We supply restaurants where waiters spend much of each shift carrying plates between kitchen and tables.
We want a wheeled delivery robot with four open trays that drives these rounds by itself among guests.

1. Each tray carries 10 kg, holds two 200 mm plates side by side and has 140 mm of free height. All are loaded from either side, between 350 and 1,050 mm above the floor, and come off for washing without tools.
2. At most 600 mm wide, 650 mm long and 1,300 mm tall. It turns round on the spot in a 700 mm aisle.
3. At most 60 kg without dishes, so that two people can lift it.
4. It drives at 1.2 m/s, climbs ramps of 1 in 12 and crosses 5 mm sills, fully loaded. On a dry floor it stops from full speed within 500 mm.
5. It finds its own way, sees furniture legs and people, stops short of descending stairs, and stops when it touches someone. Anyone nearby can stop it by hand.
6. Staff choose the tables at the robot. It speaks to guests.
7. Ten hours' work on one charge, at an average draw of 60 W, and a full recharge within 4 hours. It drives itself onto our existing dock. The dock has two sprung contacts, one 48 mm above the other, with their middle 119 mm above the floor and an infrared beacon between them; it gives 8 A at up to 29.2 V. The robot's own contacts must be dead away from the dock.
8. Indoor use. A spilled drink must not reach the electrics.
9. Battery and electronics can be changed on site with the trays in place.
10. 600 robots a year, as a middle-priced product. Processes and suppliers are open.

# The design

**What a full load asks of the drive**

Four trays carry 40 kg. I aim at 48 kg for the empty robot, but the parts add up to an estimated 53 kg, so I calculate with 93 kg, or 912 N.

A ramp of 1 in 12 takes 76 N and rolling about 18 N: 94 N in all. On two 140 mm wheels that is 47 N × 0.07 m = 3.3 N m each. At 1.2 m/s they turn at 164 rpm. Braking at 1.6 m/s² stops the robot in 1.2² / (2 × 1.6) = 0.45 m.

**Turning in a 700 mm aisle**

Two driven wheels stand 380 mm apart on the middle line of a round base, so the robot turns about its own centre. Steered wheels would lose: with a 340 mm wheelbase and 40 degrees of lock, the turning radius is 405 mm and the sweep about 1.4 m. The drum is 500 mm across and its bumper 518. The head leans out furthest, about 303 mm from the centre, so the robot sweeps a circle of about 610 mm.

**Keeping both tyres on the floor**

Six rigid wheels would leave a drive wheel hanging over any hollow. The frame therefore stands on four castors, and each drive wheel trails on a milled aluminium rocker, pivoted 85 mm ahead of the axle. The spring gives 4 N/mm × 19 mm = 76 N at a lever of 125 mm, which is 112 N at the tyre. With the wheel's own weight the tyre presses with about 150 N, changing by 8.7 N/mm over 10 mm each way.

At the foot of the ramp the tyres hang 7 mm lower and still press with about 90 N each. At the crest they take about 210 N each, together less than the empty robot's weight, so at rest the castors stay down. How gently it must brake at both places, before tyres slip or rear castors lift, is to be worked out.

The pivot lies 40 mm above the floor. Each newton of forward thrust therefore adds 40/85 = 0.47 N of tyre load, and braking takes the same away. Climbing needs a friction of 94/344 = 0.27, and at the foot of the ramp at most 94/224 = 0.42; the 0.45 m stop needs 131/238 = 0.55.

The castors' swivels are only 130 mm apart, so a 7 mm roll bar ties the rockers and steadies the tower sideways. A rubber buffer ends the wheel's rise, and the damper its fall.

I buy hub servo motors: 8.5 N m and 210 rpm rated, or 1.5 m/s, with bearings and drive inside. A geared motor would have to fit the 125 mm between rocker and centre line, and would add gear noise in a dining room. With one wheel fully up and the other level, the roll bar adds 13 N/mm, and the tyre bears 237 + 130 = 367 N. The axle then sees 367 × 35 = 12.8 N m where it enters the rocker, under 50 MPa across its 12 mm flats. The tyre runs 50 mm outside the rocker's middle, so the pivot's two lined bushes, 19 mm apart, take about 367 × 50 / 19 = 970 N each, or 5.5 MPa.

**Two uprights for four trays**

A single column would carry each tray as a cantilever: 98 N × 0.19 m = 19 N m, and 75 N m at its foot for all four. Four corner posts would stand in the way of hands. I put one upright in front and one behind, which leaves both sides open and supports each tray at both ends.

Each upright is a pair of 20 × 40 aluminium profiles. Steel brackets hang in their slots, and 4 mm aluminium carriers lie on the brackets. With 10 kg set 175 mm off centre, a carrier should sink about 3 mm, to be tested. The PC-ABS trays lift off, at a pitch of 167 mm.

The base plate is 5 mm steel, about 6 kg. Aluminium would save 4 kg, but at the height where weight steadies the robot.

**Seeing legs, stairs and people**

A lidar on the head would look over chairs. Mine looks through a 21 mm gap above the drum, about 255 mm from the floor. A depth camera on the front upright, tipped 18 degrees down, covers low obstacles and people's legs, but loses table edges at close range.

Two distance sensors look through the same gap at the floor in the tyres' tracks. Their lenses are 268 mm high and 21 degrees down, so they see the floor 268 / tan 21° = 698 mm away, about 715 mm ahead of the front castors' swivels. A ribbon switch in each bumper feels contact. With one in front only, the robot would push on against a foot behind it as it backs onto its dock.

**Ten hours, then the dock**

A lithium iron phosphate pack of 25.6 V and 25 Ah holds 640 Wh: 10.7 h at 60 W. The dock's 8 A refills it in 25/8 = 3.1 h. Two brass strips at the rear meet its contacts, and diodes keep them dead elsewhere. These diodes run hot, an estimated 117 to 124 °C against a limit of 150; this is to be measured on the first board.

**Skins for 600 robots**

Moulds for the large covers would not pay at this volume. Drum halves and white shells are plain cylinders, so they are cut flat and bent hot. Covers, deck, band and upright liners are thermoformed, which asks for draft, rounded edges and a routed trim. Moulding is kept mainly for trays (2,400 a year), small repeated fittings such as the 12,000 shell lugs, and the head's double curves. The frame is mostly laser-cut sheet, sawn bar and profile.

**Leads, spills and getting back in**

Motor leads leave through the hollow axles and bow to follow the rockers. The head's leads climb between the front profiles. A foam seal closes the deck's rim, a hood walls off the boards, and two pipes drain the top plate to the floor.

Running gear goes on the base plate first, then battery box, shelf, upper frame, shells, deck, head, liners and trays from the lowest up. Boards, battery and drum halves go on last. Each drum half comes off by three screws; then the boards slide out to the rear on a drawer, and the battery after its bar is unscrewed.

**Check against the brief**

The changes still needed here are not yet in the model that follows; all of them hold up its release.

- Trays: met but for one edge, with the 10 kg still to be tested. Two 200 mm plates fit the floor's 450 mm, and the trays lift off by hand. Floors stand at about 420 to 925 mm, with at least 150 mm free above the lower three. The head leans over the front 30 mm of the top tray and leaves less than 140 there. Will the 346 mm of depth behind it do for the buyer?
- Size: met, at about 523 wide over the low stop button, 557 long and 1,170 tall. Turning: met, 610 mm.
- Mass: 53 kg by estimate, within the limit but 5 kg over my own aim. The changes below, ballast included, must fit into the 7 kg left. The plate of a 600 mm base and the larger pack alone take nearly 4, so this is still open.
- Speed and ramp: met by calculation, on dry floors. A wet one, by the 0.64 m stop below, gives a friction of about 0.33: too little for the ramp's foot or the sill. The springs must press the tyres harder there; how much is to be worked out.
- Sill: to be tested. The front castors need about 176 N, or 6.2 N m a wheel and a friction of 0.46.
- Stopping: 0.45 m by calculation, to be tested. The margin is thin: empty, the rear castors should lift at about 1.95 m/s², too close to the 1.8 that would stop it in 0.40 m. The controller therefore brakes at 1.6, which leaves 0.05 / 1.2 = 0.04 s to react. With only the top tray loaded, toward its front, the rear castors may lift even below 1.6, so the castors' new places must allow for that. Down a ramp of 1 in 12 the slope takes up 0.82 of that, so there it brakes at 0.78 and drives at 0.7 m/s, which takes 0.31 m. On a wet floor I estimate 0.64 m, which leaves little before a stair. Near stairs it keeps to 0.8 m/s, which takes 0.28 m. Its map marks both ramps and stairs.
- Sensing: to be tested. The map must hold the table edges that the camera loses, or a second camera must watch them. Nothing looks down at the rear, so it reverses only onto its dock, at a crawl.
- Touch: at the bumper it stops, but from full speed only after 0.45 m; the speed allowed near people must be worked out from the force on a leg. Missed above the bumper. The head leans out about 40 mm further than the contact switch, so a standing guest meets the head first. The head's front edge needs a switch too; how one follows its double curve is to be worked out.
- Stop by hand: met on level floors, with three stop buttons in series. The one on the left side is 316 mm above the floor, below the 600 mm of ISO 13850, and out of reach from the right. Two more therefore flank the column's front, about 800 mm up; from behind, they are half a metre ahead of the rear bumper. Missed on ramps, where the robot creeps on after the stop.
- Table choice and speech: met, with a 10.1 inch touch screen and two speakers.
- Ten hours: met with a new pack; an aged one falls short. It must grow to 30 Ah, 614 Wh at 80% capacity, in a larger box, which is to be worked out with the wider base. That spares only 1.4 W, so the draw must be measured with the new brakes held open. Recharge: 3.1 h at full current, 3.75 h with 30 Ah, to be tested. Computers and screen sleep on the dock: awake, the electronics take about 1 A, which would make it 30/7 = 4.3 h.
- Dock contacts: met on position; driving onto the dock is to be tested, as is whether the strips are dead while their diodes are still hot. Spills: to be tested.
- Service: met for the battery, the boards and both computers. Missed for the depth camera, the Wi-Fi antennas and the buttons, which the liners and the deck close in. Antennas and buttons need room behind the head's removable back, and the camera must come out at the front, through a wider opening under a removable collar.
- Price: not costed.

Two weaknesses remain. There is no mechanical brake: without power, and so also from 1 s after the stop button is pressed, the robot creeps down a ramp at an estimated 0.4 m/s, so it must not be parked there. Each hub motor needs a spring-applied brake with a hand release. At 60 kg empty and 100 kg loaded the ramp pulls with 82 N, so each must hold 82 × 0.07 / 2 = 2.9 N m even when worn, yet not tip the empty robot if power fails at full speed, which is to be tested. And it is tall for its base: empty, a push from behind of 520 N × 0.136 m / 1.1 m = 64 N at head height can tip it. Sideways, fully loaded, the inner castors should lift at about 1 m/s², after which the springs let it lean, so the controller keeps bends to 0.8 m/s²: 0.9 m/s at a radius of 1 m. The castors must stand further out both ways, under a base of up to 600 mm, bumper included. The floor sensors and charging strips must move out too, or the wider drum hides the floor from the sensors. How far, and with what ballast, is to be worked out and tested, also with one high tray loaded off centre, and at the foot of the ramp, where the tyres will hang lower.

design.py (build123d, millimetres) builds the pieces and their assembly, and ends with product, the parts list, where each made piece names the folder of its shop programs. Its other words: bodies: what moves as one, the first standing still; joins: how the copies of a body hold; joints: a tree, each at 0 in the pose drawn; stops: copies that meet at the end of a range; loops: pins that close a linkage; rolls: how it runs on the floor; springs: their two ends; cables: drawn only; order: each copy with the way it comes from, and how far; show: about six seconds of the product at work; along: threaded on before the wire is fixed; limbs: a latch, tab or flap that bends as part of its piece; carries: the load of its use; yearly: how many are made in a year; spec: the ratings, loads, sizes and flows of such a product; drives: what moves each axis; tools: tool points with their payload. Part 1 of 4:

FILE: design.py
"""Four-tray restaurant delivery robot. The screen faces -y and the robot's left is +x.
Bearings round the base are degrees from the front toward the left."""

import math
from functools import cache

from build123d import *


WALL = 3  # all formed covers
SEAM = 0.8  # between covers
BOND = 0.05  # glue line
CLEAR = {3: 3.4, 4: 4.5, 5: 5.5, 6: 6.6, 8: 9, 10: 11}  # clearance holes, ISO 273 medium
PITCH = {3: 0.5, 4: 0.7, 5: 0.8, 6: 1, 8: 1.25, 10: 1.5}

# Drum
DRUM_R, DRUM_FOOT, DRUM_TOP = 250, 42, 245
COVER_SKIRT, COVER_EDGE_R, COVER_OPEN_R, COVER_GAP, COVER_NOTCH = 6.5, 5, 220, 2, 8
PANE_AT, PANE_R, PANE, PANE_LAP = -113, 219, (60, 34), 5  # window in the floor of the lidar gap
BUMPER_R, BUMPER_Z, BUMPER_H, BUMPER_WALL = 259, 38, 17, 2.8
EDGE_ARC, EDGE_H, EDGE_LEAD_AT, REAR_LEAD_AT, EDGE_NOTCH = 160, 10, 75, 150, 4  # contact edges in both bumpers
PANEL_FROM, PANEL_TO, PANEL_Z, PANEL_H = 2.5, 58, 140, 50
PANEL_LAP, PANEL_LEDGE = 10, 5  # of the frame behind each panel
STRIP_W, STRIP_H, STRIP_Z, STRIP_LAP, STRIP_FLANGE = 26, 154, 153, 6, 2
VENT_FROM, VENT_STEP, VENT_COLUMNS = 102.5, 3.1, 11
VENT_Z, VENT_PITCH, VENT_ROWS = 164, 10, 6
VENT_L, VENT_W, VENT_SLANT = 10, 4, 40
CONTACT_L, CONTACT_W, CONTACT_T, CONTACT_Z, CONTACT_PITCH = 100, 10, 8, 119, 48
CONTACT_SCREW_AT, CONTACT_TAP = 8, 5  # degrees off the middle; depth of the M3 threads
HOLDER_L, HOLDER_H, HOLDER_T, SLEEVE_D = 120, 66, 4, 5
IR_AT, IR_D = 3.2, 5
PORT_AT, PORT_Z, PORT_D = -141, 190, 20
FLAP_D, FLAP_TAIL, FLAP_TAIL_W, FLAP_T, FLAP_SQUEEZE, FLAP_ROOT = 34, 31, 24, 2, 0.4, 19
SOCKET_PLATE, SOCKET_D = 38, 12
DRUM_LUGS = {"front": (-82, -49, 0, 49, 82), "rear": (98, 148, 180, 212, 262)}
DRUM_FEET = (-50, 0, 50, 130, 180, 230)
FOOT_R, FOOT_W, FOOT_H, FOOT_TAB, FOOT_T, FOOT_SCREW_Z = 230, 32, 20, 16, 3, 32  # the screws lie just below the bumper
HANGER_W, HANGER_DEEP, HANGER_TAP, HANGER_SCREWS = 15, 25, 17, [(0, 5.5), (0, 19.5)]
LUG_W, LUG_H, LUG_STEP, LUG_T, LUG_REACH, LUG_BOSS_D, LUG_HOLE = 30, 14, 4, 2.5, 12, 8.6, 3.5

# Lidar gap and silver band
GAP_STRIP_R, GAP_STRIP_ARC, GAP_GROOVES, GAP_GROOVE_W, GAP_GROOVE_DEEP = 247, 106, 3, 1.6, 0.8
BAND_Z, BAND_TOP, BAND_FOOT_R, BAND_TOP_R, BAND_EDGE_R, BAND_OPEN_R = 266, 290, 253, 248, 4.5, 220

# White shells: half outlines seen from the front, as (x, z, corner radius)
TIER_R, TIER_RIM, TIER_SEAM = 245, 344, 118
COLUMN_LEAN = 0.7  # forward, about the height of the controls
COLUMN_FOOT = [(260, 280), (260, TIER_RIM), (115, TIER_RIM, 105), (115, 535, 1500)]
COLUMN_EDGE = [*COLUMN_FOOT, (162, 1000)]
UPRIGHT_FOOT = [(260, 280), (260, TIER_RIM), (106, TIER_RIM, 105)]
UPRIGHT_EDGE = [*UPRIGHT_FOOT, (96, 1019, 85)]
TIER_LUGS = {"front": (-113, -100, -55, 55, 100, 113), "rear": (135, 225)}
COLUMN_BOSS_L, UPRIGHT_BOSS_X, BOSS_DROP, BOSS_PAD, BOSS_FILL = 44, 80, 36, (12, 24), 0.25  # they tie the shells' edges to the liners, under the trays
COLUMN_BOSS_Z = 490  # the column's lowest pair
CONTROL_Z, LAMP_AT, STOP_AT, CONTROL_STEP = 316, 71, 81, 12.5
LAMP_D, STOP_D, BUTTON_D = 12, 22, 25  # threaded barrels
HIGH_STOP_AT, HIGH_STOP_Z = 25, 800  # a stop button on each side of the column's front
CAMERA_Z, CAMERA_W, CAMERA_H = 437, 88, 25
COLLAR_FRONT, COLLAR_BACK, COLLAR_LIP, COLLAR_FLARE, COLLAR_WALL = -256, -234, 6, 9, 2

# Black liners and deck; side profiles are (y, z, corner radius)
FRONT_Y, REAR_Y, LINER_FOOT, LINER_EDGE_R, LINER_DRAFT = -178, 200, 392, 5, 7
LINER_EDGE = [*COLUMN_FOOT, (165, 1000, 300), (166, 1064, 70), (240, 1194)]
LINER_EAR, LINER_FLANK, LINER_EAR_R = (176, -141, 1105), (1, 0.62, 0.25), 8  # a point of the flank above each ear, and the way it faces
LINER_BACK = [(FRONT_Y, 370), (FRONT_Y, 1010, 140), (-137, 1086, 170), (-70, 1126, 10), (-77, 1185)]
LINER_RIM = [(-197, 370), (-214.6, 428, 120), (-214.6, 530, 1500), (-206, 730, 5000), (-187.5, 1020, 180), (-165, 1080, 180), (-117, 1134, 120), (-43, 1163)]
REAR_LINER_CROWN = (93, 999, 80)  # corner of its flat face
HEAD_SEAM = 974
BACK_SCREW_Z, BACK_SEAT_D, BACK_SEAT_T, BACK_POST_X, BACK_POST_L = 983, 12, 4.5, 120, 35  # fixings of the head's back
USB_X, USB_Z, USB_W, USB_H = -131, 964, 28, 7
DECK_Z, DECK_R, DECK_BEVEL_W, DECK_COVE_R, DECK_COVE_IN, DECK_EDGE_R = 350, 241.4, 11, 70, 5, 7
SEAL_W, SEAL_T, SEAL_GAP, DECK_RIM_Y = 10, 3, 1.9, -0.4  # foam tape between the shells and the deck, whose rim follows the column's lean
WELL_W, WELL_L, WELL_Y, WELL_DEEP, WELL_R, WELL_EDGE_R = 244, 196, 6, 12, 28, 12
DECK_SCREWS = [(side * 170, 8 + row * 116) for side in (1, -1) for row in (-1, 0, 1)] + [(side * 128, WELL_Y + row * 90) for side in (1, -1) for row in (-1, 1)]

# Head, in the plane of the screen: x across, u up the slope, n out of the face
FACE_AT, FACE_TILT = (0, -220, 1072), 49.5
SCREEN_W, SCREEN_H, SCREEN_RIM_W, SCREEN_RIM_H = 238, 154, 6, 0.5
HEAD_EDGE = [(0, -134), (50, -130), (95, -118), (128, -97), (146, -76), (155, -55), (159, -25), (158, 10), (157, 35), (161, 58), (173, 79), (123, 152)]  # chin to ear, then the top corner
HEAD_BEVEL = [18, 18, 16, 14, 13, 12, 11, 10, 9, 8, 6, 6]  # width of the bezel's bevel at those points
CHIN_FOOT_X = [0, 52, 98, 131, 150]  # where the chin's first points land on the column
CHIN_FOOT_SIDE = [(160, -58), (163, -25), (162, 10), (161, 35), (165, 57), (178, 78), (126, 158)]
CHIN_SEAM = -92
CHIN_FLARE = [(-8, -0.03), (-30, 0.1), (-52, 0.24), (-74, 0.46), (-96, 1.2)]  # n, and share of the way from edge to foot
BEZEL_H, BEZEL_BEVEL_H, BEZEL_WALL = 14, 12, 2.5
BEZEL_TOP = [(119, 0, 80), (185, -55)]  # (u, n, radius): the curl over the top
BEZEL_SEAT = [(119, -BEZEL_H, 70), (185, -57)]
HEAD_SCREWS = [(side * 137, u) for side in (1, -1) for u in (-30, 45)]
BOSS_D, BOSS_PILOT = 7, 2.8  # for 3.5 thread-forming screws

# Trays and their carriers
TRAY_COUNT, TRAY_Z, TRAY_PITCH = 4, 420, 167
TRAY_W, TRAY_L, TRAY_CORNER_R, TRAY_BOW, TRAY_BOW_R = 466, REAR_Y - FRONT_Y - 2, 120, 9, 700
TRAY_Y = (FRONT_Y + REAR_Y) / 2
TRAY_RIM_H, TRAY_RIM_T, TRAY_FLOOR, TRAY_DRAFT = 12, 3.6, 3.5, 6
TRAY_SCREWS = [(x * 80, y * 175) for y in (-1, 1) for x in (1, -1)]
TRAY_CAP_D, TRAY_CAP_H, TRAY_POCKET_D, TRAY_POCKET_H, TRAY_RING_H = 12, 2, 9.5, 2.8, 5
CARRIER_T, CARRIER_W, CARRIER_L, CARRIER_CORNER_R, WINDOW_D, WINDOW_PITCH = 4, 400, 366, 100, 64, (92, 100)
LEDGE_T, LEDGE_W, LEDGE_REACH, LEDGE_H, LEDGE_SCREW_DROP = 2, 176, 26, 23, 14  # tray brackets
TRAY_LEVELS = [TRAY_Z + k * TRAY_PITCH for k in range(TRAY_COUNT)]

# Chassis
BASE_Z, BASE_T, BASE_R, BASE_SUNK_D = 107, 5, 242, 13.5  # countersinks for ISO 10642 M6, over which the pack slides
BASE_TOP = BASE_Z + BASE_T
SHELF_Z, SHELF_T, SHELF_W, SHELF_L, SHELF_NOSE_W = 205, 2, 312, 284, 70
SHELF_TOP = SHELF_Z + SHELF_T
PLATE_T, PLATE_R = 5, 240
PLATE_TOP = BAND_TOP - WALL
PLATE_Z = PLATE_TOP - PLATE_T
POST_D, POST_NECK_D, POST_TAP, POST_CHAMFER = 20, 16, 20, 1
POSTS = [(x * 140, y * 125) for x in (1, -1) for y in (1, -1)]
BUSHING_HOLE, BUSHING_BORE, BUSHING_FLANGE, BUSHING_BARB = 20, 17.5, (24, 1.6), 0.5
CLIP_W, CLIP_L, CLIP_BORE, CLIP_RISE = 16, 14, 9, 6
HARNESS_HOLES = [(-18, -118), *[(side * 104, 168) for side in (1, -1)], (36, 168)]  # in the top plate, over no board: the computer's leads, those of the side controls, high stop buttons and cliff sensors, and the head's supply
DRAIN_D, DRAIN_WALL, DRAIN_FOOT, DRAINS = 12, 1.5, 30, [(side * 140, 150) for side in (1, -1)]  # M12 x 1; they end between the tracks of the castors and the tyres
LANE_X = 121  # leads run to the rear here, under the shelf
RISERS = [(side * LANE_X, 75) for side in (1, -1)]  # the motors' leads climb through the base plate
HOOD_T, HOOD_SHEET_PLAY, HOOD_PLAY, HOOD_DRAFT, HOOD_EDGE_R, HOOD_ROOT_R = 2, 0.1, 0.3, 4, 6, 3
HOOD_NOSE, HOOD_X, HOOD_REAR, HOOD_ROOF_REAR, HOOD_LAP, HOOD_FRONT = (31, -142), 160, 179, 110, 10, -172
HOOD_SCREWS = [(125, 30), (-125, 30), (20, -118)]
DRAWER_T, DRAWER_W, DRAWER_NOSE_W, DRAWER_FRONT, DRAWER_SHOULDER, DRAWER_PLAY = 2, 230, 134, -110, 5, 0.5
EAR_W, EAR_Y, EAR_FOOT, EAR_SCREW_Z = 16, 149, 183, 191  # of the shelf and the drawer
GUIDE_W, GUIDE_L, GUIDE_H, GUIDE_LAP = 25, 100, 5, 4

# Running gear. The frame stands on all four castors. Each drive wheel trails on a rocker, which a spring on an oil damper presses
# down: 150 N at the tyre, 8.7 N more a mm, over 10 mm each way. Both together bear less than the empty robot's weight, so the castors stay down.
# A roll bar ties both rockers, 13 N for each mm between the wheels' heights, so their wide track steadies the tower sideways.
WHEEL_D, WHEEL_W, TRACK, WHEEL_PLAY = 140, 58, 380, 4
AXLE_Z = WHEEL_D / 2
AXLE_D, AXLE_FLATS, AXLE_BORE, AXLE_L, AXLE_COLLAR_D, AXLE_COLLAR_L = 16, 12, 7.5, 42, 22, 6  # M16 x 1.5
HUB_D, HUB_WALL, HUB_BEARING = 116, 5, (17, 35, 10)  # bearing 6003
PIVOT_Y, PIVOT_Z, ROCK = -85, 40, 7  # degrees that the drive wheel's end rises and falls
ROCKER_T, ROCKER_TOP, ROCKER_BELLY, ROCKER_NOSE, ROCKER_TAIL, CLAMP_GAP = 30, 88, PIVOT_Z - 17, PIVOT_Y - 17, 52, 0.3
TAIL_SLOPE_Y, TAIL_DROP = 15, 4  # the tail's top falls away, to clear the base plate while the buffer is squeezed
ARCH_L, ARCH_Y, ARCH_R, ARCH_H, ARCH_TOP_L, ARCH_T, ARCH_SCREWS = 144, -2, 8, 45, 72, 2, [(-22, 82), (-22, -82)]  # wheel housings, inside
DAMPER_Y, DAMPER_Z, DAMPER_L, DAMPER_D, DAMPER_BODY_L, DAMPER_BORE, ROD_D, PISTON_H = 40, 76, 106, 18, 58, 14, 6, 5  # its lower eye, and its length as fitted
EYE_D, EYE_W, EYE_PIN, FORK_W, FORK_ROOT, EYE_SPACER_L, EYE_SHOULDER_L = 14, 11.8, 8, 12.4, 30, 8, 20
SPRING_D, SPRING_WIRE, SPRING_COILS, SPRING_FREE, SPRING_FITTED, SPRING_SEAT = 24, 2.5, 10, 73, 54, 24  # 4 N/mm
ROLL_BAR_D, ROLL_BAR_R, ROLL_BAR_Y, ROLL_BAR_TOP, ROLL_BAR_HOLE = 7, 21, -34, 86, 7.1
TOWER_T, TOWER_L, TOWER_H, TOWER_SCREW_Y, TOWER_TAP = 20, 30, 80, 8, 17  # damper posts
ROCKER_X = TRACK / 2 - WHEEL_W / 2 - AXLE_COLLAR_L - ROCKER_T / 2
CAP_L, CAP_T, CAP_SCREW_Y, CAP_TAP = 48, 8, 15, 15
CAP_SEAT = AXLE_Z - AXLE_FLATS / 2 + CLAMP_GAP
SEAT_CHAMFER, SHAFT_CHAMFER = 0.4, 0.7
SHAFT_D, SHAFT_PLAY, SHAFT_END_PLAY, SHAFT_TAP = 16, 0.05, 0.2, 18  # 16 e7
BUSH_D, BUSH_L, BUSH_FLANGE_D, BUSH_FLANGE_T, BUSH_SEAT_CHAMFER = 18, 12, 24, 1, 1  # housing 18 H7, chamfered for the flange's bend
SHAFT_L = 2 * (ROCKER_X + ROCKER_T / 2 + BUSH_FLANGE_T + SHAFT_END_PLAY)
BLOCK_T, BLOCK_L, BLOCK_H, BLOCK_SCREW_Y, BLOCK_TAP, DOWEL_D, DOWEL_L = 30, 50, 85, 16, 18, 8, 20
BLOCK_X = ROCKER_X - ROCKER_T / 2 - BUSH_FLANGE_T - BLOCK_T / 2
BUFFER_D, BUFFER_FACE_D, BUFFER_H, BUFFER_STUD = 20, 14, 8, 6
CASTOR_X, CASTOR_Y, CASTOR_H = 65, 170, 87
CASTOR_D, CASTOR_W, CASTOR_TREAD, CASTOR_TRAIL, CASTOR_PIN = 75, 56, 18, 20, 8
CASTOR_STEM_D, CASTOR_STEM_L, CASTOR_FLATS, CASTOR_COLLAR_H = 10, 15, 17, 5
CASTOR_BAR_L, CASTOR_BAR_W, CASTOR_BAR_T, CASTOR_BAR_SCREW_X = 160, 30, BASE_Z - CASTOR_H, 42

# Frames of 20 x 40 profile with 6 mm slots
BEAM_W, BEAM_L, BEAM_CORE, BEAM_TAP, SLOT_X = 20, 40, 4.2, 18, 60  # cores tapped M5
SLOT_OPEN, SLOT_LIP, SLOT_W, SLOT_DEEP = 6.2, 1.8, 11, 6.1
FRONT_BEAM_TOP, REAR_BEAM_TOP = 990, 940
FRONT_BEAM_Y, REAR_BEAM_Y = FRONT_Y - WALL - BEAM_L / 2, REAR_Y + WALL + BEAM_W / 2
FRONT_CORES = [(side * SLOT_X, FRONT_BEAM_Y + row * BEAM_W / 2) for side in (1, -1) for row in (1, -1)]
REAR_CORES = [(side * (SLOT_X - k * BEAM_W), REAR_BEAM_Y) for side in (1, -1) for k in (0, 1)]
FRAME_W, FRAME_FRONT, TIE_T, TIE_H = 2 * SLOT_X + BEAM_W, FRONT_BEAM_Y - BEAM_L / 2, 3, 30
CROSS_Z, CROSS_H, CROSS_REACH, CROSS_SCREW_DROP = 850, 36, 23, 25
HARNESS_X, HARNESS_Y = 36, FRAME_FRONT + CLIP_RISE
STIFFENER_T, STIFFENER_GAP, STIFFENER_H, STIFFENER_END_H, STIFFENER_SCREWS_Z = 3, 7, 47, 75, (16, 66)  # heights over the top plate
STIFFENER_Y, STIFFENER_SPAN = (FRAME_FRONT + BEAM_W / 2 + REAR_BEAM_Y) / 2, REAR_BEAM_Y - FRAME_FRONT - BEAM_W / 2
STIFFENER_FOOT_Y, STIFFENER_FOOT_W, STIFFENER_FOOT_L, STIFFENER_SCREW_OUT = 124, 50, 28, 18
CAMERA_TILT, CAMERA_BAR_Z, CAMERA_KNEE_Z, CAMERA_DOWN, TONGUE_W, TONGUE_L = 18, 467, 449, 6, 70, 25  # it sees the floor from 0.5 m ahead
BRACKET_T, BRACKET_R, BRACKET_W, BRACKET_NECK_W, BRACKET_FROM, BRACKET_TO = 3, 3, 290, 150, -58, 66
BRACKET_N, DISPLAY_SLOT_U = -BEZEL_H - WALL, -32

# Electrics
PACK, PACK_SOCKET_Z = (190, 240, 87), 70
PAD, PAD_T, PAD_FITTED, PACK_PLAY = (176, 76), 5, 3.5, 1.5
TOP_PAD, TOP_PAD_T, TOP_PAD_X = (20, 200), 6, 55
BOX_T, BOX_FOOT, BOX_FEET_Y, BOX_FRONT_W, CLINCH_D = 1.5, 22, (-57, 20), 182, 5.4  # clinch nut M4
STUD_D, SHELF_STUD_L, COMPUTER_STUD_L = 4, 15, 10  # flush-head clinch studs
BOX_H, BOX_X, BOX_FRONT = SHELF_Z - BOX_T - BASE_TOP, PACK[0] / 2 + PACK_PLAY, -PACK[1] / 2 - PAD_FITTED  # inside
BOX_SCREWS = [(side * x, y) for side in (1, -1) for x, y in ((111, -45), (111, 8), (45, -138))]
SHELF_SCREWS = [(side * 80, y) for side in (1, -1) for y in (-100, -20)]
PACK_BAR_T, PACK_BAR_H, PACK_BAR_Z, PACK_BAR_SCREW_X = 3, 30, 42, 111
CLIFF_X, CLIFF_Y, CLIFF_DROP = 100, -172, 6.5  # the cliff sensors hang under the top plate, behind the band and above the lidar's scan
CLIFF_TILT, CLIFF_SPLAY = 21, 7  # through the open lidar gap they see the floor in the tyres' tracks, 715 ahead of the castors
CLIFF_BODY, CLIFF_HOLES, CLIFF_EAR_T = (29.5, 13, 21.6), 37, 1.5
CLIFF_STAND_W, CLIFF_STAND_H, CLIFF_STAND_L, CLIFF_TAP, CLIFF_DRILL, CLIFF_STAND_SCREWS = 50, 12, 18, 6, 8, [(-12, 11), (12, 11)]
CLIFF_PLUG_AT, CLIFF_PLUG_HOLE, CLIFF_COLLAR = (0, -6), 14, (24, 10, 3)  # the collar keeps spills out of the plug's hole, and the lead off its edge
LIDAR_Y, LIDAR_W, LIDAR_H, LIDAR_BASE_H, LIDAR_HOLES = -175, 50, 70, 33, 40
SPEAKER_AT, SPEAKER_R, SPEAKER_Z, SPEAKER_W, SPEAKER_CUT, SPEAKER_HOLES, SPEAKER_DEEP = 120, 234, 189, 66, 61, 53, 33
STAND_T, STAND_W, STAND_FOOT_W, STAND_FOOT_L, STAND_SCREWS = 3, 76, 54, 30, [(-20, 19), (20, 19)]  # the screws pass on one side of a drum hanger
BOARD_T, BOARD_CORNER, BOARD_LIFT, BOARD_INSET, STANDOFF_D = 1.6, 3, 10, 5, 4.2
POWER_BOARD, POWER_AT = (200, 120), (0, 72)
CONTROL_BOARD, CONTROL_AT = (120, 70), (0, -70)
POWER_SOCKETS = {  # x, y and height on the board; what the rear drum and the pack plug into lies along its rear edge
    "battery": (66, 46, 16), "pack data": (83, 52, 7), "receivers": (-20, 55, 6), "dock": (-46, 53, 11), "charger": (-66, 53, 9),
    "rear edge": (24, 55, 5), "high stops": (-60, 23, 9),
    "left motor": (69, -16, 16), "right motor": (-69, -16, 16), "power": (92, -20, 13),
    "computer": (-62, -52, 10), "controller": (18, -53, 7), "head": (42, -53, 9), "stop": (62, -53, 9), "lamp": (78, -53, 6),
}
CONTROL_SOCKETS = {
    "link": (18, 28, 7), "start": (40, 28, 6), "serial": (53, -12, 5), "bumper": (16, -29, 5),
    **{f"{side} {name}": (way * x, y, 7) for side, way in (("left", 1), ("right", -1)) for name, x, y in (("can", 53, 10), ("cliff", 29, -29), ("strip", 43, -29))},
}
COMPUTER, COMPUTER_Z, COMPUTER_HOLES, PORT_COUNT, PORT_PITCH, PORT_H = (140, 85, 38), 160, (164, 60), 5, 15, 24
LAMP_DEEP, STOP_DEEP, BUTTON_DEEP, SOCKET_DEEP = 26, 40, 30, 18
DISPLAY, DISPLAY_HOLES, DISPLAY_BOSS_H = (244, 160), (210, 80), 1  # 10.1 inch panel, active area 217 x 136
TABLET, TABLET_U, TABLET_HOLES = (85, 56), 25, (58, 49)
CAMERA_HOLES, CAMERA_HOLE_DROP = 45, 8
DRUM_PLUG, DRUM_PLUG_Y = (12, 24, 10), -164  # in-line connectors of the front drum

LOW = (Align.CENTER, Align.CENTER, Align.MIN)
HIGH = (Align.CENTER, Align.CENTER, Align.MAX)
HEAD = Location(FACE_AT, (FACE_TILT, 0, 0))
LEAN = Pos(0, 0, CONTROL_Z) * Rot(COLUMN_LEAN, 0, 0) * Pos(0, 0, -CONTROL_Z)


def tan(degrees):
    return math.tan(math.radians(degrees))


def polar(bearing, r):
    return r * math.sin(math.radians(bearing)), -r * math.cos(math.radians(bearing))


def radial(bearing, r, z):
    """A place on an upright cylinder: z points out of it and y up."""
    return Rot(0, 0, bearing) * Pos(0, -r, z) * Rot(90, 0, 0)


def grid(dx, dy, x=0, y=0):
    return [(x + i * dx / 2, y + j * dy / 2) for i in (1, -1) for j in (1, -1)]


def pair(x, y=0):
    return [(x, y), (-x, y)]


def both(half):
    """A whole outline from its right half, listed from the bottom up."""
    return [*half, *[(-p[0], *p[1:]) for p in reversed(half) if p[0]]]


def moved_in(points, by):
    """The corners of an anticlockwise outline with all its sides moved in; by is one size or one a corner."""
    moved = []
    for k, p in enumerate(points):
        a, b, c = (Vector(*q[:2]) for q in (points[k - 1], p, points[(k + 1) % len(points)]))
        mean = (b - a).normalized() + (c - b).normalized()
        b += Vector(-mean.Y, mean.X) * (2 * (by[k] if isinstance(by, list) else by) / mean.length**2)
        moved.append((b.X, b.Y, *p[2:]))
    return moved


def outline(points, inset=0):
    """The face of an anticlockwise outline (x, y, corner radius), or of its parallel that lies inset further in."""
    points, corners = moved_in(points, inset), []
    for k, p in enumerate(points):
        a, b, c = (Vector(*q[:2]) for q in (points[k - 1], p, points[(k + 1) % len(points)]))
        u, v = (b - a).normalized(), (c - b).normalized()
        turn = math.atan2(u.cross(v).Z, u.dot(v))
        r = p[2] - inset * math.copysign(1, turn) if len(p) > 2 else 0
        leg = r * math.tan(abs(turn) / 2)
        corners.append((b - u * leg, b + (v - u).normalized() * r * (1 / math.cos(turn / 2) - 1), b + v * leg) if r > 0 else (b,))
    edges = []
    for here, ahead in zip(corners, corners[1:] + corners[:1]):
        edges += [Edge.make_three_point_arc(*here)] if len(here) > 1 else []
        edges.append(Edge.make_line(here[-1], ahead[0]))
    return Face(Wire(edges))


def across(points, inset=0, reach=300):
    """A side profile (y, z, radius) drawn out right across the robot."""
    return Solid.extrude(Plane.YZ.offset(-reach) * outline(points, inset), (2 * reach, 0, 0))


def bent_section(points, t, r):
    """The section of a bent sheet: points run along its right-hand face, and r is the inner radius of the bends."""
    ends = []
    for end, near, way in ((points[0], points[1], 1), (points[-1], points[-2], -1)):
        along = (Vector(*near) - Vector(*end)).normalized() * way * t
        ends.append((end[0] - along.Y, end[1] + along.X))
    right, left = [], []
    for a, b, c in zip(points, points[1:], points[2:]):
        d = moved_in([a, b, c], t)[1]
        outside = (Vector(*b) - Vector(*a)).cross(Vector(*c) - Vector(*b)).Z > 0
        right.append((*b, r + t * outside))
        left.append((*d, r + t * (not outside)))
    return outline([points[0], *right, points[-1], ends[1], *reversed(left), ends[0]])


def drum_face(r, z0, z1):
    """An upright cylindrical face whose seam is at the rear."""
    return Solid.make_cylinder(r, z1 - z0, Plane((0, 0, z0), x_dir=(0, 1, 0), z_dir=(0, 0, 1))).faces().filter_by(GeomType.CYLINDER)[0]


def stadium(length, width):
    with BuildSketch() as slot:
        SlotOverall(length, width)
    return slot.sketch.face()


def panel(length, width, corner):
    return outline([(x * length / 2, y * width / 2, corner) for x, y in ((1, -1), (1, 1), (-1, 1), (-1, -1))])


def frontal(face, z=0):
    """A face seen from the front, drawn out through the front half of the robot."""
    return Solid.extrude(Plane.XZ * face.moved(Pos(0, z)), (0, -300, 0))


def curved(face, r, t):
    """A sheet t thick with that outline, bent so that its outside has the radius r; it faces -y."""
    return Solid.thicken((drum_face(r, -150, 150) & frontal(face)).face(), -t)


def arc_band(r, t, z0, z1, start, end):
    """Part of a tube of outside radius r, between two bearings."""
    section = Plane.XZ * outline([(r - t, z0), (r, z0), (r, z1), (r - t, z1)])
    return Solid.revolve(section.rotate(Axis.Z, start - 90), end - start, Axis.Z)


# ---------------------------------------------------------------- drum


def drum_angle(length):
    """The bearing that a length along the drum takes up."""
    return math.degrees(length / DRUM_R)


def drum_half(start):
    """Half of the drum's wall, with half of each side strip's opening."""
    with BuildPart() as half:
        add(arc_band(DRUM_R, WALL, DRUM_FOOT, DRUM_TOP - COVER_SKIRT - SEAM, start + drum_angle(SEAM / 2), start + 180 - drum_angle(SEAM / 2)))
        with BuildSketch(*[Plane(radial(side * 90, DRUM_R, STRIP_Z)) for side in (1, -1)]):
            SlotOverall(STRIP_H + SEAM, STRIP_W + SEAM, rotation=90)
        extrude(amount=2 * WALL, both=True, mode=Mode.SUBTRACT)
    return half.part


def make_front_drum():
    with BuildPart() as drum:
        add(drum_half(-90))
        for start, end in ((PANEL_FROM, PANEL_TO), (-PANEL_TO, -PANEL_FROM)):
            add(arc_band(DRUM_R + 1, WALL + 2, PANEL_Z, PANEL_Z + PANEL_H, start, end), mode=Mode.SUBTRACT)
    return drum.part


def make_rear_drum():
    with BuildPart() as drum:
        add(drum_half(90))
        for side in (1, -1):  # speaker and cooling slots
            with BuildSketch(*[Plane(radial(side * (VENT_FROM + k * VENT_STEP), DRUM_R, VENT_Z)) for k in range(VENT_COLUMNS)]):
                with Locations(*[(0, row * VENT_PITCH) for row in range(VENT_ROWS)]):
                    SlotOverall(VENT_L, VENT_W, rotation=-side * VENT_SLANT)
            extrude(amount=2 * WALL, both=True, mode=Mode.SUBTRACT)
        with Locations(*CONTACT_PLACES):
            add(curved(stadium(CONTACT_L + SEAM, CONTACT_W + SEAM), DRUM_R - WALL + CONTACT_T, CONTACT_T + 1), mode=Mode.SUBTRACT)
        with Locations(*[radial(180 + side * IR_AT, DRUM_R, CONTACT_Z) for side in (1, -1)]):
            Cylinder(IR_D / 2, 4 * WALL, mode=Mode.SUBTRACT)
        with Locations(radial(PORT_AT, DRUM_R, PORT_Z)):
            Cylinder(PORT_D / 2, 4 * WALL, mode=Mode.SUBTRACT)
    return drum.part


CONTACT_PLACES = [Pos(0, 0, CONTACT_Z + k * CONTACT_PITCH / 2) * Rot(0, 0, 180) for k in (1, -1)]
PANEL_ARC = PANEL_TO - PANEL_FROM


def make_light_panel():
    """Opal, flush in the drum and lit from its edge."""
    end = PANEL_ARC / 2 - drum_angle(SEAM / 2)
    with BuildPart() as window:
        add(arc_band(DRUM_R, WALL, SEAM / 2, PANEL_H - SEAM / 2, -end, end))
    return window.part


FRAME_SEAT = DRUM_R - WALL - BOND


def make_panel_frame():
    """Bonded behind the drum's window; its ledge carries the panel, and its foot the LED strip"""
    outer, inner = PANEL_ARC / 2 + drum_angle(PANEL_LAP), PANEL_ARC / 2 - drum_angle(PANEL_LEDGE)
    with BuildPart() as frame:
        add(arc_band(FRAME_SEAT, WALL, -PANEL_LAP, PANEL_H + PANEL_LAP, -outer, outer))
        add(arc_band(DRUM_R, 3 * WALL, PANEL_LEDGE, PANEL_H - PANEL_LEDGE, -inner, inner), mode=Mode.SUBTRACT)
    return frame.part


STRIP_SEAT = DRUM_R - WALL - BOND


def make_side_strip():
    """Fills the opening on the drum's seam; its flange laps behind both halves."""
    seat = STRIP_SEAT
    with BuildPart() as strip:
        with BuildSketch(Plane.XZ.offset(seat - 4)):
            SlotOverall(STRIP_H + 2 * STRIP_LAP, STRIP_W + 2 * STRIP_LAP, rotation=90)
        extrude(amount=6)
        add(arc_band(seat, STRIP_FLANGE, -STRIP_H, STRIP_H, -10, 10), mode=Mode.INTERSECT)
        with BuildSketch(Plane.XZ.offset(seat - 1)):
            SlotOverall(STRIP_H, STRIP_W, rotation=90)
        extrude(amount=6, taper=2)
        Cylinder(DRUM_R, 2 * STRIP_H, mode=Mode.INTERSECT)
        with BuildSketch(Plane.XZ.offset(seat - 3)):  # cored from behind
            SlotOverall(STRIP_H - 4, STRIP_W - 4, rotation=90)
        extrude(amount=3.6, taper=3, mode=Mode.SUBTRACT)
    return strip.part


def bumper_groove(top, inset=0):
    """The section of the groove in the bumper's underside, up to a height."""
    middle, half = (DRUM_R + BOND + BUMPER_R) / 2, (BUMPER_R - DRUM_R - BOND) / 2 - BUMPER_WALL - inset
    return [(middle + side * (half - z * tan(1.8)), z) for side, z in ((-1, 0), (1, 0), (1, top), (-1, top))]


def bumper_notch():
    """Lets the contact edges' leads pass under the drum; both bumpers are alike"""
    with BuildPart() as notch:
        with Locations(*[Rot(0, 0, bearing) * Pos(0, -DRUM_R) for bearing in (180 + EDGE_LEAD_AT, REAR_LEAD_AT)]):
            Box(EDGE_NOTCH, BUMPER_R - DRUM_R, DRUM_FOOT - BUMPER_Z, align=LOW)
    return notch.part


def make_bumper():
    """Rubber bead on the foot of each drum half, grooved from below; it faces +y."""
    inner = DRUM_R + BOND
    with BuildPart() as bumper:
        with BuildSketch(Plane.XZ.rotated((0, 0, drum_angle(SEAM / 2)))):
            add(outline([(inner, 0), (BUMPER_R, 0), (BUMPER_R - 0.3, BUMPER_H, 7), (inner, BUMPER_H)]))
            add(outline(bumper_groove(BUMPER_H - 4.5)), mode=Mode.SUBTRACT)
        revolve(axis=Axis.Z, revolution_arc=180 - drum_angle(SEAM))
        add(bumper_notch(), mode=Mode.SUBTRACT)
    return bumper.part


FOOT_REACH = DRUM_R - WALL - BOND - FOOT_R


def foot_underside():
    """From the lower end of the drum foot's tab, up its outer face and out along its web."""
    return [(-WALL, -FOOT_TAB), (-WALL, 0), (-FOOT_REACH - 1, FOOT_REACH * tan(2))]


def make_drum_foot():
    """A pad that is bonded inside the drum, a web that backs the bumper, and a tab that is screwed to a hanger. The drum lies toward -y"""
    tab, knee, tip = foot_underside()
    pad = FOOT_T - FOOT_REACH + 0.3
    with BuildPart() as foot:
        section = [tab, (0, -FOOT_TAB), (0, FOOT_T), (pad, FOOT_T + tip[1]), (pad, FOOT_H), (tip[0], FOOT_H), tip, knee]
        extrude(Plane.YZ * outline(section), amount=FOOT_W, both=True)
        for x in (FOOT_W / 2 - 5, 5 - FOOT_W / 2):  # gussets
            loft([Plane.XZ.offset(-y) * panel(t, h, 0).moved(Pos(x, FOOT_T - 0.5 + h / 2)) for y, t, h in ((pad - 0.5, 2.2, FOOT_H - 4), (-1, 1.6, 1.5))])
        extrude(outline(both([(FOOT_W / 2 + 1, tip[0]), (FOOT_W / 2, 1)])), amount=2 * FOOT_H, both=True, mode=Mode.INTERSECT)
        with Locations((0, FOOT_R)):
            Cylinder(FOOT_R + FOOT_REACH, 4 * FOOT_H, mode=Mode.INTERSECT)
        with Locations(Pos(0, 0, FOOT_SCREW_Z - DRUM_FOOT) * Rot(90, 0, 0)):
            Cylinder(CLEAR[5] / 2, 3 * WALL, mode=Mode.SUBTRACT)
    return foot.part


def dish(foot_r, top_r, height, edge_r, inset):
    """A flat-topped cone with its top at z = 0, run on below its foot."""
    run = foot_r + (foot_r - top_r) / height * 20
    with BuildPart() as body:
        with BuildSketch(Plane.XZ):
            add(outline([(-inset, -height - 20), (run, -height - 20), (top_r, 0, edge_r), (-inset, 0)], inset))
        revolve(axis=Axis.Z)
    return body.part


def cover_body(inset=0):
    return dish(DRUM_R, DRUM_R - 0.5, COVER_SKIRT, COVER_EDGE_R, inset)


COVER_SCREWS = [polar(bearing, DRUM_R - WALL - LUG_REACH) for half in DRUM_LUGS.values() for bearing in half]


def hood_edge(rear):
    """The foot of the bay hood's wall: a wedge in the lidar's blind quarter, then straight sides."""
    x, y = HOOD_NOSE
    return both([(x, y, 20), (HOOD_X, y + HOOD_X - x, 20), (HOOD_X, rear, 20)])


def cover_opening():
    """It closes round the bay hood. Slots let the front half slide off past the lidar and the posts, and the hood's apron lies under them"""
    with BuildSketch() as opening:
        add(outline(hood_edge(DRUM_R), -COVER_GAP))
        Circle(COVER_OPEN_R, mode=Mode.INTERSECT)
        with Locations(*pair(HOOD_X + COVER_GAP - COVER_NOTCH / 2, HOOD_ROOF_REAR)):
            SlotCenterToCenter(2 * (HOOD_REAR - HOOD_ROOF_REAR), COVER_NOTCH, rotation=90)
        for x, y, width in [(0, LIDAR_Y, LIDAR_W - 4), *[(x, y, POST_NECK_D + 1) for x, y in POSTS if y < 0]]:
            with Locations((x, 0)):
                SlotCenterToCenter(-2 * y, width, rotation=90)
    return opening.sketch


def cover_half(way):
    """The drum's rounded top edge and the floor of the lidar gap. Each half comes off with its half of the drum; way is -1 for the front."""
    with BuildPart() as cover:
        add(cover_body())
        add(cover_body(WALL), mode=Mode.SUBTRACT)
        split(bisect_by=Plane.XY.offset(-COVER_SKIRT))
        extrude(cover_opening(), amount=WALL, dir=(0, 0, -1), mode=Mode.SUBTRACT)
        with Locations(*COVER_SCREWS):
            Cylinder(CLEAR[4] / 2, WALL, align=HIGH, mode=Mode.SUBTRACT)
        split(bisect_by=Plane((0, way * SEAM / 2, 0), z_dir=(0, way, 0)))
    return cover.part


def make_front_cover():
    return cover_half(-1)


PANE_PLACE = Rot(0, 0, PANE_AT) * Pos(0, -PANE_R)


def make_rear_cover():
    with BuildPart() as cover:
        add(cover_half(1))
        extrude(PANE_PLACE * panel(*PANE, 4), amount=WALL, dir=(0, 0, -1), mode=Mode.SUBTRACT)
    return cover.part


def make_floor_pane():
    """Bonded under the rear cover's window."""
    with BuildPart() as pane:
        with BuildSketch():
            RectangleRounded(PANE[0] + 2 * PANE_LAP, PANE[1] + 2 * PANE_LAP, 10)
        extrude(amount=WALL)
    return pane.part


HOOD_Z = DRUM_TOP - WALL - HOOD_PLAY
HOOD_H = PLATE_Z - HOOD_Z - HOOD_SHEET_PLAY


def hood_body(inset=0):
    """The hood as formed, with the top of its apron at z = 0."""
    foot = outline(hood_edge(HOOD_REAR + 30), inset * tan(45 - HOOD_DRAFT / 2))
    with BuildPart() as body:
        extrude(foot.moved(Pos(0, 0, -inset)), amount=HOOD_H, dir=(0, 0, 1), taper=HOOD_DRAFT)
        fillet(body.edges().group_by(Axis.Z)[-1], HOOD_EDGE_R - inset)
        with Locations((0, 0, -inset)):
            Box(2 * DRUM_R, 2 * DRUM_R, 10, align=HIGH)
        fillet(body.faces().filter_by(Plane.XY).sort_by(Axis.Z)[1].inner_wires()[0].edges(), HOOD_ROOT_R + inset)
    return body.part


def hood_trim():
    """Seen from above: the apron is notched for the lidar, and the walls run on past the roof to the gap strip."""
    notch, edge, mouth = LIDAR_W / 2 + 1, HOOD_X + HOOD_LAP, HOOD_X - HOOD_LAP
    with BuildSketch() as trim:
        add(outline(both([
            (notch, LIDAR_Y + notch, 6.5), (notch, HOOD_FRONT, 3), (LANE_X, HOOD_FRONT, 20), (edge, -SHELF_L / 2, 20),
            (edge, HOOD_REAR - 16, 5), (HOOD_X + HOOD_ROOT_R, HOOD_REAR), (mouth, HOOD_REAR), (mouth, HOOD_ROOF_REAR, 8),
        ])))
        holes = [
            (POST_NECK_D + 2, [post for post in POSTS if post[1] < 0]),
            (BUSHING_FLANGE[0], HARNESS_HOLES[:1]),
            (14, [(x, y) for x, y in DECK_SCREWS if abs(x) < mouth and y > 0]),
            (CLEAR[4], HOOD_SCREWS),
        ]
        for d, places in holes:
            with Locations(*places):
                Circle(d / 2, mode=Mode.SUBTRACT)
    return trim.sketch


def make_bay_hood():
    """Hangs under the top plate and walls the boards off from the lidar gap; both covers lap over its apron"""
    with BuildPart() as hood:
        add(hood_body())
        add(hood_body(HOOD_T), mode=Mode.SUBTRACT)
        extrude(hood_trim(), amount=2 * HOOD_H, both=True, mode=Mode.INTERSECT)
    return hood.part


GAP_STRIP_H = BAND_Z - DRUM_TOP - SEAM


def make_gap_strip():
    """Ribbed filler that shuts the rear of the lidar gap."""
    with BuildPart() as strip:
        with BuildSketch(Plane.YZ):
            Polygon((-GAP_STRIP_R, 0.1), (WALL - GAP_STRIP_R, 0), (WALL - GAP_STRIP_R, GAP_STRIP_H), (-GAP_STRIP_R, GAP_STRIP_H - 0.1), align=None)
            with Locations(*[(-GAP_STRIP_R, GAP_STRIP_H * (k + 1) / (GAP_GROOVES + 1)) for k in range(GAP_GROOVES)]):
                Trapezoid(GAP_GROOVE_W + 0.4, 2 * GAP_GROOVE_DEEP, 78, rotation=-90, mode=Mode.SUBTRACT)
        revolve(axis=Axis.Z, revolution_arc=GAP_STRIP_ARC / 2)
        mirror(about=Plane.YZ)
    return strip.part


def make_shell_lug():
    """Boss on a pad that is bonded inside a shell, in a jig; passes M3, or takes a 4.2 thread-forming screw. The shell lies toward -y"""
    r = TIER_R - WALL - BOND
    centre, tall = r + BOND - LUG_REACH, LUG_H - LUG_STEP
    with BuildPart() as lug:
        with BuildSketch(Plane.XY.offset(LUG_STEP)):
            with Locations((0, centre)):
                Circle(r)
                Circle(r - LUG_T, mode=Mode.SUBTRACT)
            Rectangle(LUG_W, 3 * LUG_REACH, mode=Mode.INTERSECT)
            Rectangle(LUG_T, LUG_REACH - 1, align=(Align.CENTER, Align.MAX))
            Circle(LUG_BOSS_D / 2)
        extrude(amount=tall, taper=0.6)
        Cone(LUG_BOSS_D / 2 - 0.1, LUG_BOSS_D / 2, LUG_STEP, align=LOW)
        Cone(LUG_HOLE / 2, LUG_HOLE / 2 - LUG_H * tan(0.55), LUG_H, align=LOW, mode=Mode.SUBTRACT)
    return lug.part


def make_charging_strip():
    with BuildPart() as strip:
        add(curved(stadium(CONTACT_L, CONTACT_W), DRUM_R - WALL + CONTACT_T, CONTACT_T))
        with Locations(*[radial(side * CONTACT_SCREW_AT, DRUM_R - WALL, 0) for side in (1, -1)]):
            Cylinder(3 / 2, 2 * CONTACT_TAP, mode=Mode.SUBTRACT)
            Cylinder((3 - PITCH[3]) / 2, 2 * (CONTACT_TAP + 1), mode=Mode.SUBTRACT)
    return strip.part


HOLDER_R = DRUM_R - WALL - HOLDER_T
CONTACT_SCREWS = [(side * CONTACT_SCREW_AT, k * CONTACT_PITCH / 2) for side in (1, -1) for k in (1, -1)]


def make_contact_holder():
    """Insulator behind the charging strips, which also holds the dock receivers. Brass sleeves carry the current through it"""
    with BuildPart() as holder:
        add(curved(panel(HOLDER_L, HOLDER_H, 4), DRUM_R - WALL, HOLDER_T))
        for screws, d in ((CONTACT_SCREWS[:2], SLEEVE_D + 0.4), (CONTACT_SCREWS[2:], CLEAR[3])):
            with Locations(*[radial(bearing, HOLDER_R, z) for bearing, z in screws]):
                Cylinder(d / 2, 3 * HOLDER_T, mode=Mode.SUBTRACT)
        with Locations(*[radial(side * IR_AT, HOLDER_R, 0) for side in (1, -1)]):
            Cylinder(IR_D / 2 + BOND, 3 * HOLDER_T, mode=Mode.SUBTRACT)
    return holder.part


def make_socket_plate():
    """Sets the hand charger's socket back behind the flap"""
    with BuildPart() as plate:
        add(curved(panel(SOCKET_PLATE, SOCKET_PLATE, 6), DRUM_R - WALL, WALL))
        with Locations(radial(0, DRUM_R - WALL, 0)):
            Cylinder(SOCKET_D / 2 + 0.1, 4 * WALL, mode=Mode.SUBTRACT)
    return plate.part


def make_port_flap():
    """Soft cap of the charging socket: its tail is bonded to the drum and its ring plugs the hole."""
    with BuildPart() as flap:
        with BuildSketch(Plane.XZ.offset(DRUM_R - 4)):
            Circle(FLAP_D / 2)
            RectangleRounded(FLAP_TAIL, FLAP_TAIL_W, 2, align=(Align.MAX, Align.CENTER))
        extrude(amount=8)
        add(arc_band(DRUM_R + BOND + FLAP_T, FLAP_T, -FLAP_D, FLAP_D, -12, 12), mode=Mode.INTERSECT)
        with BuildSketch(Plane.XZ.offset(DRUM_R + 1)):
            Circle(PORT_D / 2 + FLAP_SQUEEZE)
            Circle(PORT_D / 2 - 1.8, mode=Mode.SUBTRACT)
        extrude(amount=-WALL - 0.5)
    return flap.part


# ---------------------------------------------------------------- band and white shells


def band_body(inset=0):
    return dish(BAND_FOOT_R, BAND_TOP_R, BAND_TOP - BAND_Z, BAND_EDGE_R, inset)


def lug_place(bearing, z, leaning):
    """Where a lug stands that is bonded inside the front (leaning) or the rear shell."""
    return Pos(0, leaning * (CONTROL_Z - z - LUG_STEP) * tan(COLUMN_LEAN), z) * Rot(0, 0, bearing) * Pos(0, WALL + LUG_REACH - TIER_R)


TIER_LUG_PLACES = [lug_place(bearing, BAND_TOP, half == "front") for half, bearings in TIER_LUGS.items() for bearing in bearings]
TIER_SCREWS = [(place.position.X, place.position.Y) for place in TIER_LUG_PLACES]

def make_band():
    with BuildPart() as band:
        add(band_body())
        add(band_body(WALL), mode=Mode.SUBTRACT)
        split(bisect_by=Plane.XY.offset(BAND_Z - BAND_TOP))
        with BuildSketch():  # its flange lies on the top plate and clears the frames
            Circle(BAND_OPEN_R)
            with Locations((0, (FRAME_FRONT + REAR_BEAM_Y + BEAM_W / 2) / 2)):
                RectangleRounded(FRAME_W + 6, REAR_BEAM_Y + BEAM_W / 2 - FRAME_FRONT + 6, 6)
            with Locations(*TIER_SCREWS):
                Circle(CLEAR[4] / 2)
        extrude(amount=-WALL, mode=Mode.SUBTRACT)
    return band.part


def shell_limits(edge, half_arc):
    """What a white shell fills when it faces -y: its upright, and the tier up to its seam."""
    half_arc -= math.degrees(SEAM / 2 / TIER_R)
    with BuildPart() as room:
        add(frontal(outline(both(edge))))
        add(arc_band(TIER_R + 10, 40, BAND_Z, TIER_RIM, -half_arc, half_arc))
        add(arc_band(2 * TIER_R, 2 * TIER_R - 100, BAND_TOP + SEAM, FACE_AT[2], -half_arc, half_arc), mode=Mode.INTERSECT)
    return room.part


CONTROLS = [(LAMP_AT, LAMP_D), (STOP_AT, STOP_D), (STOP_AT + CONTROL_STEP, BUTTON_D), (STOP_AT + 2 * CONTROL_STEP, BUTTON_D)]
LAMP_PLACE, STOP_PLACE, *BUTTON_PLACES = [LEAN * radial(bearing, TIER_R, CONTROL_Z) for bearing, _ in CONTROLS]
STOPS = [STOP_PLACE, *[LEAN * radial(side * HIGH_STOP_AT, TIER_R, HIGH_STOP_Z) for side in (1, -1)]]
SHELL_SEAT = TIER_R - WALL - BOND


def make_front_shell():
    """The column's white face, which sweeps round into both sides of the tier."""
    skin = LEAN * drum_face(TIER_R, BAND_Z, FACE_AT[2]) & shell_limits(COLUMN_EDGE, TIER_SEAM)
    skin = skin.face() - frontal(stadium(CAMERA_W + 3, CAMERA_H + 2), CAMERA_Z)
    skin -= HEAD * Solid.make_box(600, 600, 400, Plane((-300, -300, CHIN_SEAM - SEAM)))
    with BuildPart() as shell:
        thicken(skin.face(), amount=-WALL)
        for bearing, d in CONTROLS:
            with Locations(LEAN * radial(bearing, TIER_R, CONTROL_Z)):
                Cylinder((d + 0.3) / 2, 4 * WALL, mode=Mode.SUBTRACT)
        with Locations(*STOPS[1:]):
            Cylinder((STOP_D + 0.3) / 2, 4 * WALL, mode=Mode.SUBTRACT)
    return shell.part


def make_rear_shell():
    """The rear upright's white face; it is drawn facing -y."""
    skin = drum_face(TIER_R, BAND_Z, FACE_AT[2]) & shell_limits(UPRIGHT_EDGE, 180 - TIER_SEAM)
    with BuildPart() as shell:
        thicken(skin.face(), amount=-WALL)
    return shell.part


def column_boss_x(z):
    """The front shell leans."""
    reach = WALL - FRONT_Y + COLUMN_BOSS_L + BOSS_FILL - (z - CONTROL_Z) * tan(COLUMN_LEAN)
    return math.sqrt(SHELL_SEAT**2 - reach**2)


BOSS_LEVELS = [z - BOSS_DROP for z in TRAY_LEVELS[1:]]
COLUMN_BOSSES = [point for z in (COLUMN_BOSS_Z, *BOSS_LEVELS[1:]) for point in pair(column_boss_x(z), z)]
UPRIGHT_BOSSES = [point for z in BOSS_LEVELS for point in pair(UPRIGHT_BOSS_X, z)]
COLUMN_BOSS = (column_boss_x(BOSS_LEVELS[1]), COLUMN_BOSS_L)
UPRIGHT_BOSS = (UPRIGHT_BOSS_X, math.sqrt(SHELL_SEAT**2 - UPRIGHT_BOSS_X**2) - REAR_Y - WALL)
BOSS_PILOT_L = 12


def behind_boss(x, length, inset=0):
    """The shell's inside, as a boss sees it that stands x off its middle."""
    return Solid.make_cylinder(SHELL_SEAT - inset, 200, Plane((-x, -100, math.sqrt(SHELL_SEAT**2 - x**2) - length), z_dir=(0, 1, 0)))


def shell_boss(x, length):
    """Its pad is bonded inside a white shell, in a jig; the liner is screwed to its tip at z = 0"""
    tall = length + BOSS_PAD[0]
    with BuildPart() as boss:
        with BuildSketch(Plane.XY.offset(-length - BOSS_PAD[0] / 2)):
            Rectangle(*BOSS_PAD)
        extrude(amount=BOSS_PAD[0], taper=1)
        add(behind_boss(x, length, LUG_T), mode=Mode.SUBTRACT)
        Cone(BOSS_D / 2 + tall * tan(0.6), BOSS_D / 2, tall, align=HIGH)
        add(behind_boss(x, length), mode=Mode.INTERSECT)
        Cone(BOSS_PILOT / 2 - BOSS_PILOT_L * tan(0.55), BOSS_PILOT / 2, BOSS_PILOT_L, align=HIGH, mode=Mode.SUBTRACT)
        with Locations((0, 0, -BOSS_PILOT_L)):  # cored from the pad
            Cone(BOSS_D / 4 + tall * tan(0.6), BOSS_D / 4, tall, align=HIGH, mode=Mode.SUBTRACT)
    return boss.part


def make_column_boss():
    return shell_boss(*COLUMN_BOSS)


def make_upright_boss():
    return shell_boss(*UPRIGHT_BOSS)


def collar_cone(grow, flare, front):
    """An oblong that widens by flare from y = front to the collar's back."""
    ends = ((front, grow), (COLLAR_BACK, grow + flare))
    return Solid.make_loft([(Plane.XZ.offset(-y) * stadium(CAMERA_W + 2 * g, CAMERA_H + 2 * g)).outer_wire() for y, g in ends])


def column_solid(r):
    """The leaning cylinder of the front shell, about the camera's height."""
    return Pos(0, 0, -CAMERA_Z) * LEAN * Solid.make_cylinder(r, 200, Plane((0, 0, CAMERA_Z - 100)))


def collar_hollow():
    return collar_cone(COLLAR_LIP - COLLAR_WALL + 0.6, COLLAR_FLARE - 1, COLLAR_FRONT + 2.5) - collar_cone(COLLAR_WALL + 1, -0.8, COLLAR_FRONT)


def make_camera_collar():
    with BuildPart() as collar:
        add(collar_cone(COLLAR_LIP, COLLAR_FLARE, COLLAR_FRONT))
        fillet(collar.edges().group_by(Axis.Y)[0], 2)
        add(collar_hollow(), mode=Mode.SUBTRACT)
        add(collar_cone(1, -1.2, COLLAR_FRONT), mode=Mode.SUBTRACT)
        add(column_solid(TIER_R + BOND), mode=Mode.SUBTRACT)
    return collar.part


# ---------------------------------------------------------------- black liners and deck


def between(faces, others):
    """The edges where two sets of faces meet."""
    edges = others.edges()
    return faces.edges().filter_by(lambda edge: edge in edges)


@cache
def front_liner_body(inset=0):
    """The liner's outside, or with inset its inside."""
    flank = Plane(LINER_EAR, z_dir=LINER_FLANK).offset(-inset)
    with BuildPart() as body:
        loft([Plane.XZ.offset(-y) * outline(moved_in(both(LINER_EDGE), 1 + (y - LINER_RIM[1][0]) * tan(LINER_DRAFT)), inset) for y in (-225, -55)], ruled=True)
        add(across([(-300, LINER_BACK[0][1]), *LINER_BACK, (-300, LINER_BACK[-1][1])], inset), mode=Mode.INTERSECT)
        for side in (1, -1):
            split(bisect_by=Plane((side * flank.origin.X, flank.origin.Y, flank.origin.Z), z_dir=(side * flank.z_dir.X, flank.z_dir.Y, flank.z_dir.Z)), keep=Keep.BOTTOM)
        sides = body.faces().filter_by(lambda face: abs(face.normal_at().X) > 0.05)
        flanks = sides.filter_by(lambda face: face.normal_at().Y > 0.4)
        fillet(between(flanks, sides.filter_by(lambda face: face not in flanks)), LINER_EAR_R - inset)
        sides = body.faces().filter_by(lambda face: abs(face.normal_at().X) > 0.05)
        fillet(between(sides, body.faces().filter_by(lambda face: face not in sides and face.normal_at().Y > 0.3)), LINER_EDGE_R - inset)
    return body.part


def ahead_of_liner(gap=0):
    """All that lies in front of the front liner's rim."""
    return across([(-400, LINER_RIM[0][1]), *LINER_RIM, (LINER_RIM[-1][0], 1250), (-400, 1250)], gap)


LINER_SCREWS = [point for z in TRAY_LEVELS for point in pair(SLOT_X, z - CARRIER_T - LEDGE_SCREW_DROP)]


@cache
def column_back():
    with BuildPart() as shell:
        add(front_liner_body())
        add(front_liner_body(WALL), mode=Mode.SUBTRACT)
        add(ahead_of_liner(), mode=Mode.SUBTRACT)
    return shell.part


def back_crest():
    """The point of the head's back that is parallel to the screen, as x, u and n."""
    curl = outline(LINER_BACK[1:4] + [(0, 0)]).edges().filter_by(lambda edge: edge.geom_type == GeomType.CIRCLE and abs(edge.radius - LINER_BACK[2][2]) < 0.01)[0]
    centre = (HEAD.inverse() * Pos(0, curl.arc_center.X, curl.arc_center.Y)).position
    return BACK_POST_X, centre.Y, centre.Z + curl.radius


_, BACK_POST_U, BACK_CREST_N = back_crest()
BACK_POSTS = pair(BACK_POST_X, BACK_POST_U)
BACK_POST_TIPS = [HEAD * Pos(x, u, BRACKET_N - BRACKET_T - BACK_POST_L) for x, u in BACK_POSTS]
BACK_SEATS = [Pos(x, FRONT_Y - WALL, z) * Rot(-90, 0, 0) for x, z in pair(SLOT_X, BACK_SCREW_Z)]
BACK_PAD_T = BRACKET_N - BRACKET_T - BACK_POST_L - BACK_CREST_N


def make_head_back():
    """Curls over to close the head from behind. Two screws hold it to the beams, and two to posts on the head bracket."""
    with BuildPart() as back:
        add(column_back())
        split(bisect_by=Plane((0, FRONT_Y, HEAD_SEAM + SEAM), z_dir=(0, -tan(1), 1)))
        with Locations(*BACK_SEATS):
            Cylinder(BACK_SEAT_D / 2, BACK_SEAT_T, align=LOW)
            Cylinder(CLEAR[5] / 2, 3 * BACK_SEAT_T, mode=Mode.SUBTRACT)
        with Locations(*BACK_POST_TIPS):
            Cone(BACK_SEAT_D / 2 + 2, BACK_SEAT_D / 2 - 1.5, BACK_PAD_T - WALL + 1, align=HIGH)
            Cylinder(CLEAR[4] / 2, 3 * BACK_PAD_T, mode=Mode.SUBTRACT)
    return back.part


def make_front_liner():
    """The column's black back."""
    with BuildPart() as liner:
        add(column_back())
        split(bisect_by=Plane.XY.offset(LINER_FOOT + SEAM))
        split(bisect_by=Plane.XY.offset(HEAD_SEAM), keep=Keep.BOTTOM)
        with BuildSketch(Plane.XZ.offset(-FRONT_Y)):
            with Locations(*LINER_SCREWS):
                Circle(CLEAR[6] / 2)
            with Locations(*COLUMN_BOSSES):
                Circle(CLEAR[4] / 2)
            with Locations((USB_X, USB_Z)):
                SlotOverall(USB_W, USB_H)
        extrude(amount=2 * WALL, both=True, mode=Mode.SUBTRACT)
    return liner.part


@cache
def rear_liner_body(inset=0):
    sections = [(TIER_R + 5, moved_in(both(UPRIGHT_EDGE), -1)), (REAR_Y - 5, moved_in(both([*UPRIGHT_FOOT, REAR_LINER_CROWN]), 4))]
    with BuildPart() as body:
        loft([Plane.XZ.offset(-y) * outline(points, inset) for y, points in sections], ruled=True)
        split(bisect_by=Plane.XZ.offset(-REAR_Y - inset), keep=Keep.BOTTOM)
        split(bisect_by=Plane.XY.offset(LINER_BACK[0][1] + inset))
        fillet(body.faces().sort_by(Axis.Y)[0].edges().sort_by(Axis.Z)[1:], LINER_EDGE_R - inset)
    return body.part


REAR_RIM_R = TIER_R - WALL - SEAM


def make_rear_liner():
    with BuildPart() as liner:
        add(rear_liner_body())
        add(rear_liner_body(WALL), mode=Mode.SUBTRACT)
        with Locations((0, 0, LINER_FOOT + SEAM)):
            Cylinder(REAR_RIM_R, 700, align=LOW, mode=Mode.INTERSECT)
        with BuildSketch(Plane.XZ.offset(-REAR_Y)):
            with Locations(*LINER_SCREWS):
                Circle(CLEAR[6] / 2)
            with Locations(*UPRIGHT_BOSSES):
                Circle(CLEAR[4] / 2)
        extrude(amount=2 * WALL, both=True, mode=Mode.SUBTRACT)
    return liner.part


DECK_LOW, DECK_HIGH = DECK_Z - WELL_DEEP - WALL - 10, LINER_FOOT + 10
DECK_RIM_R = TIER_R - WALL - SEAL_GAP
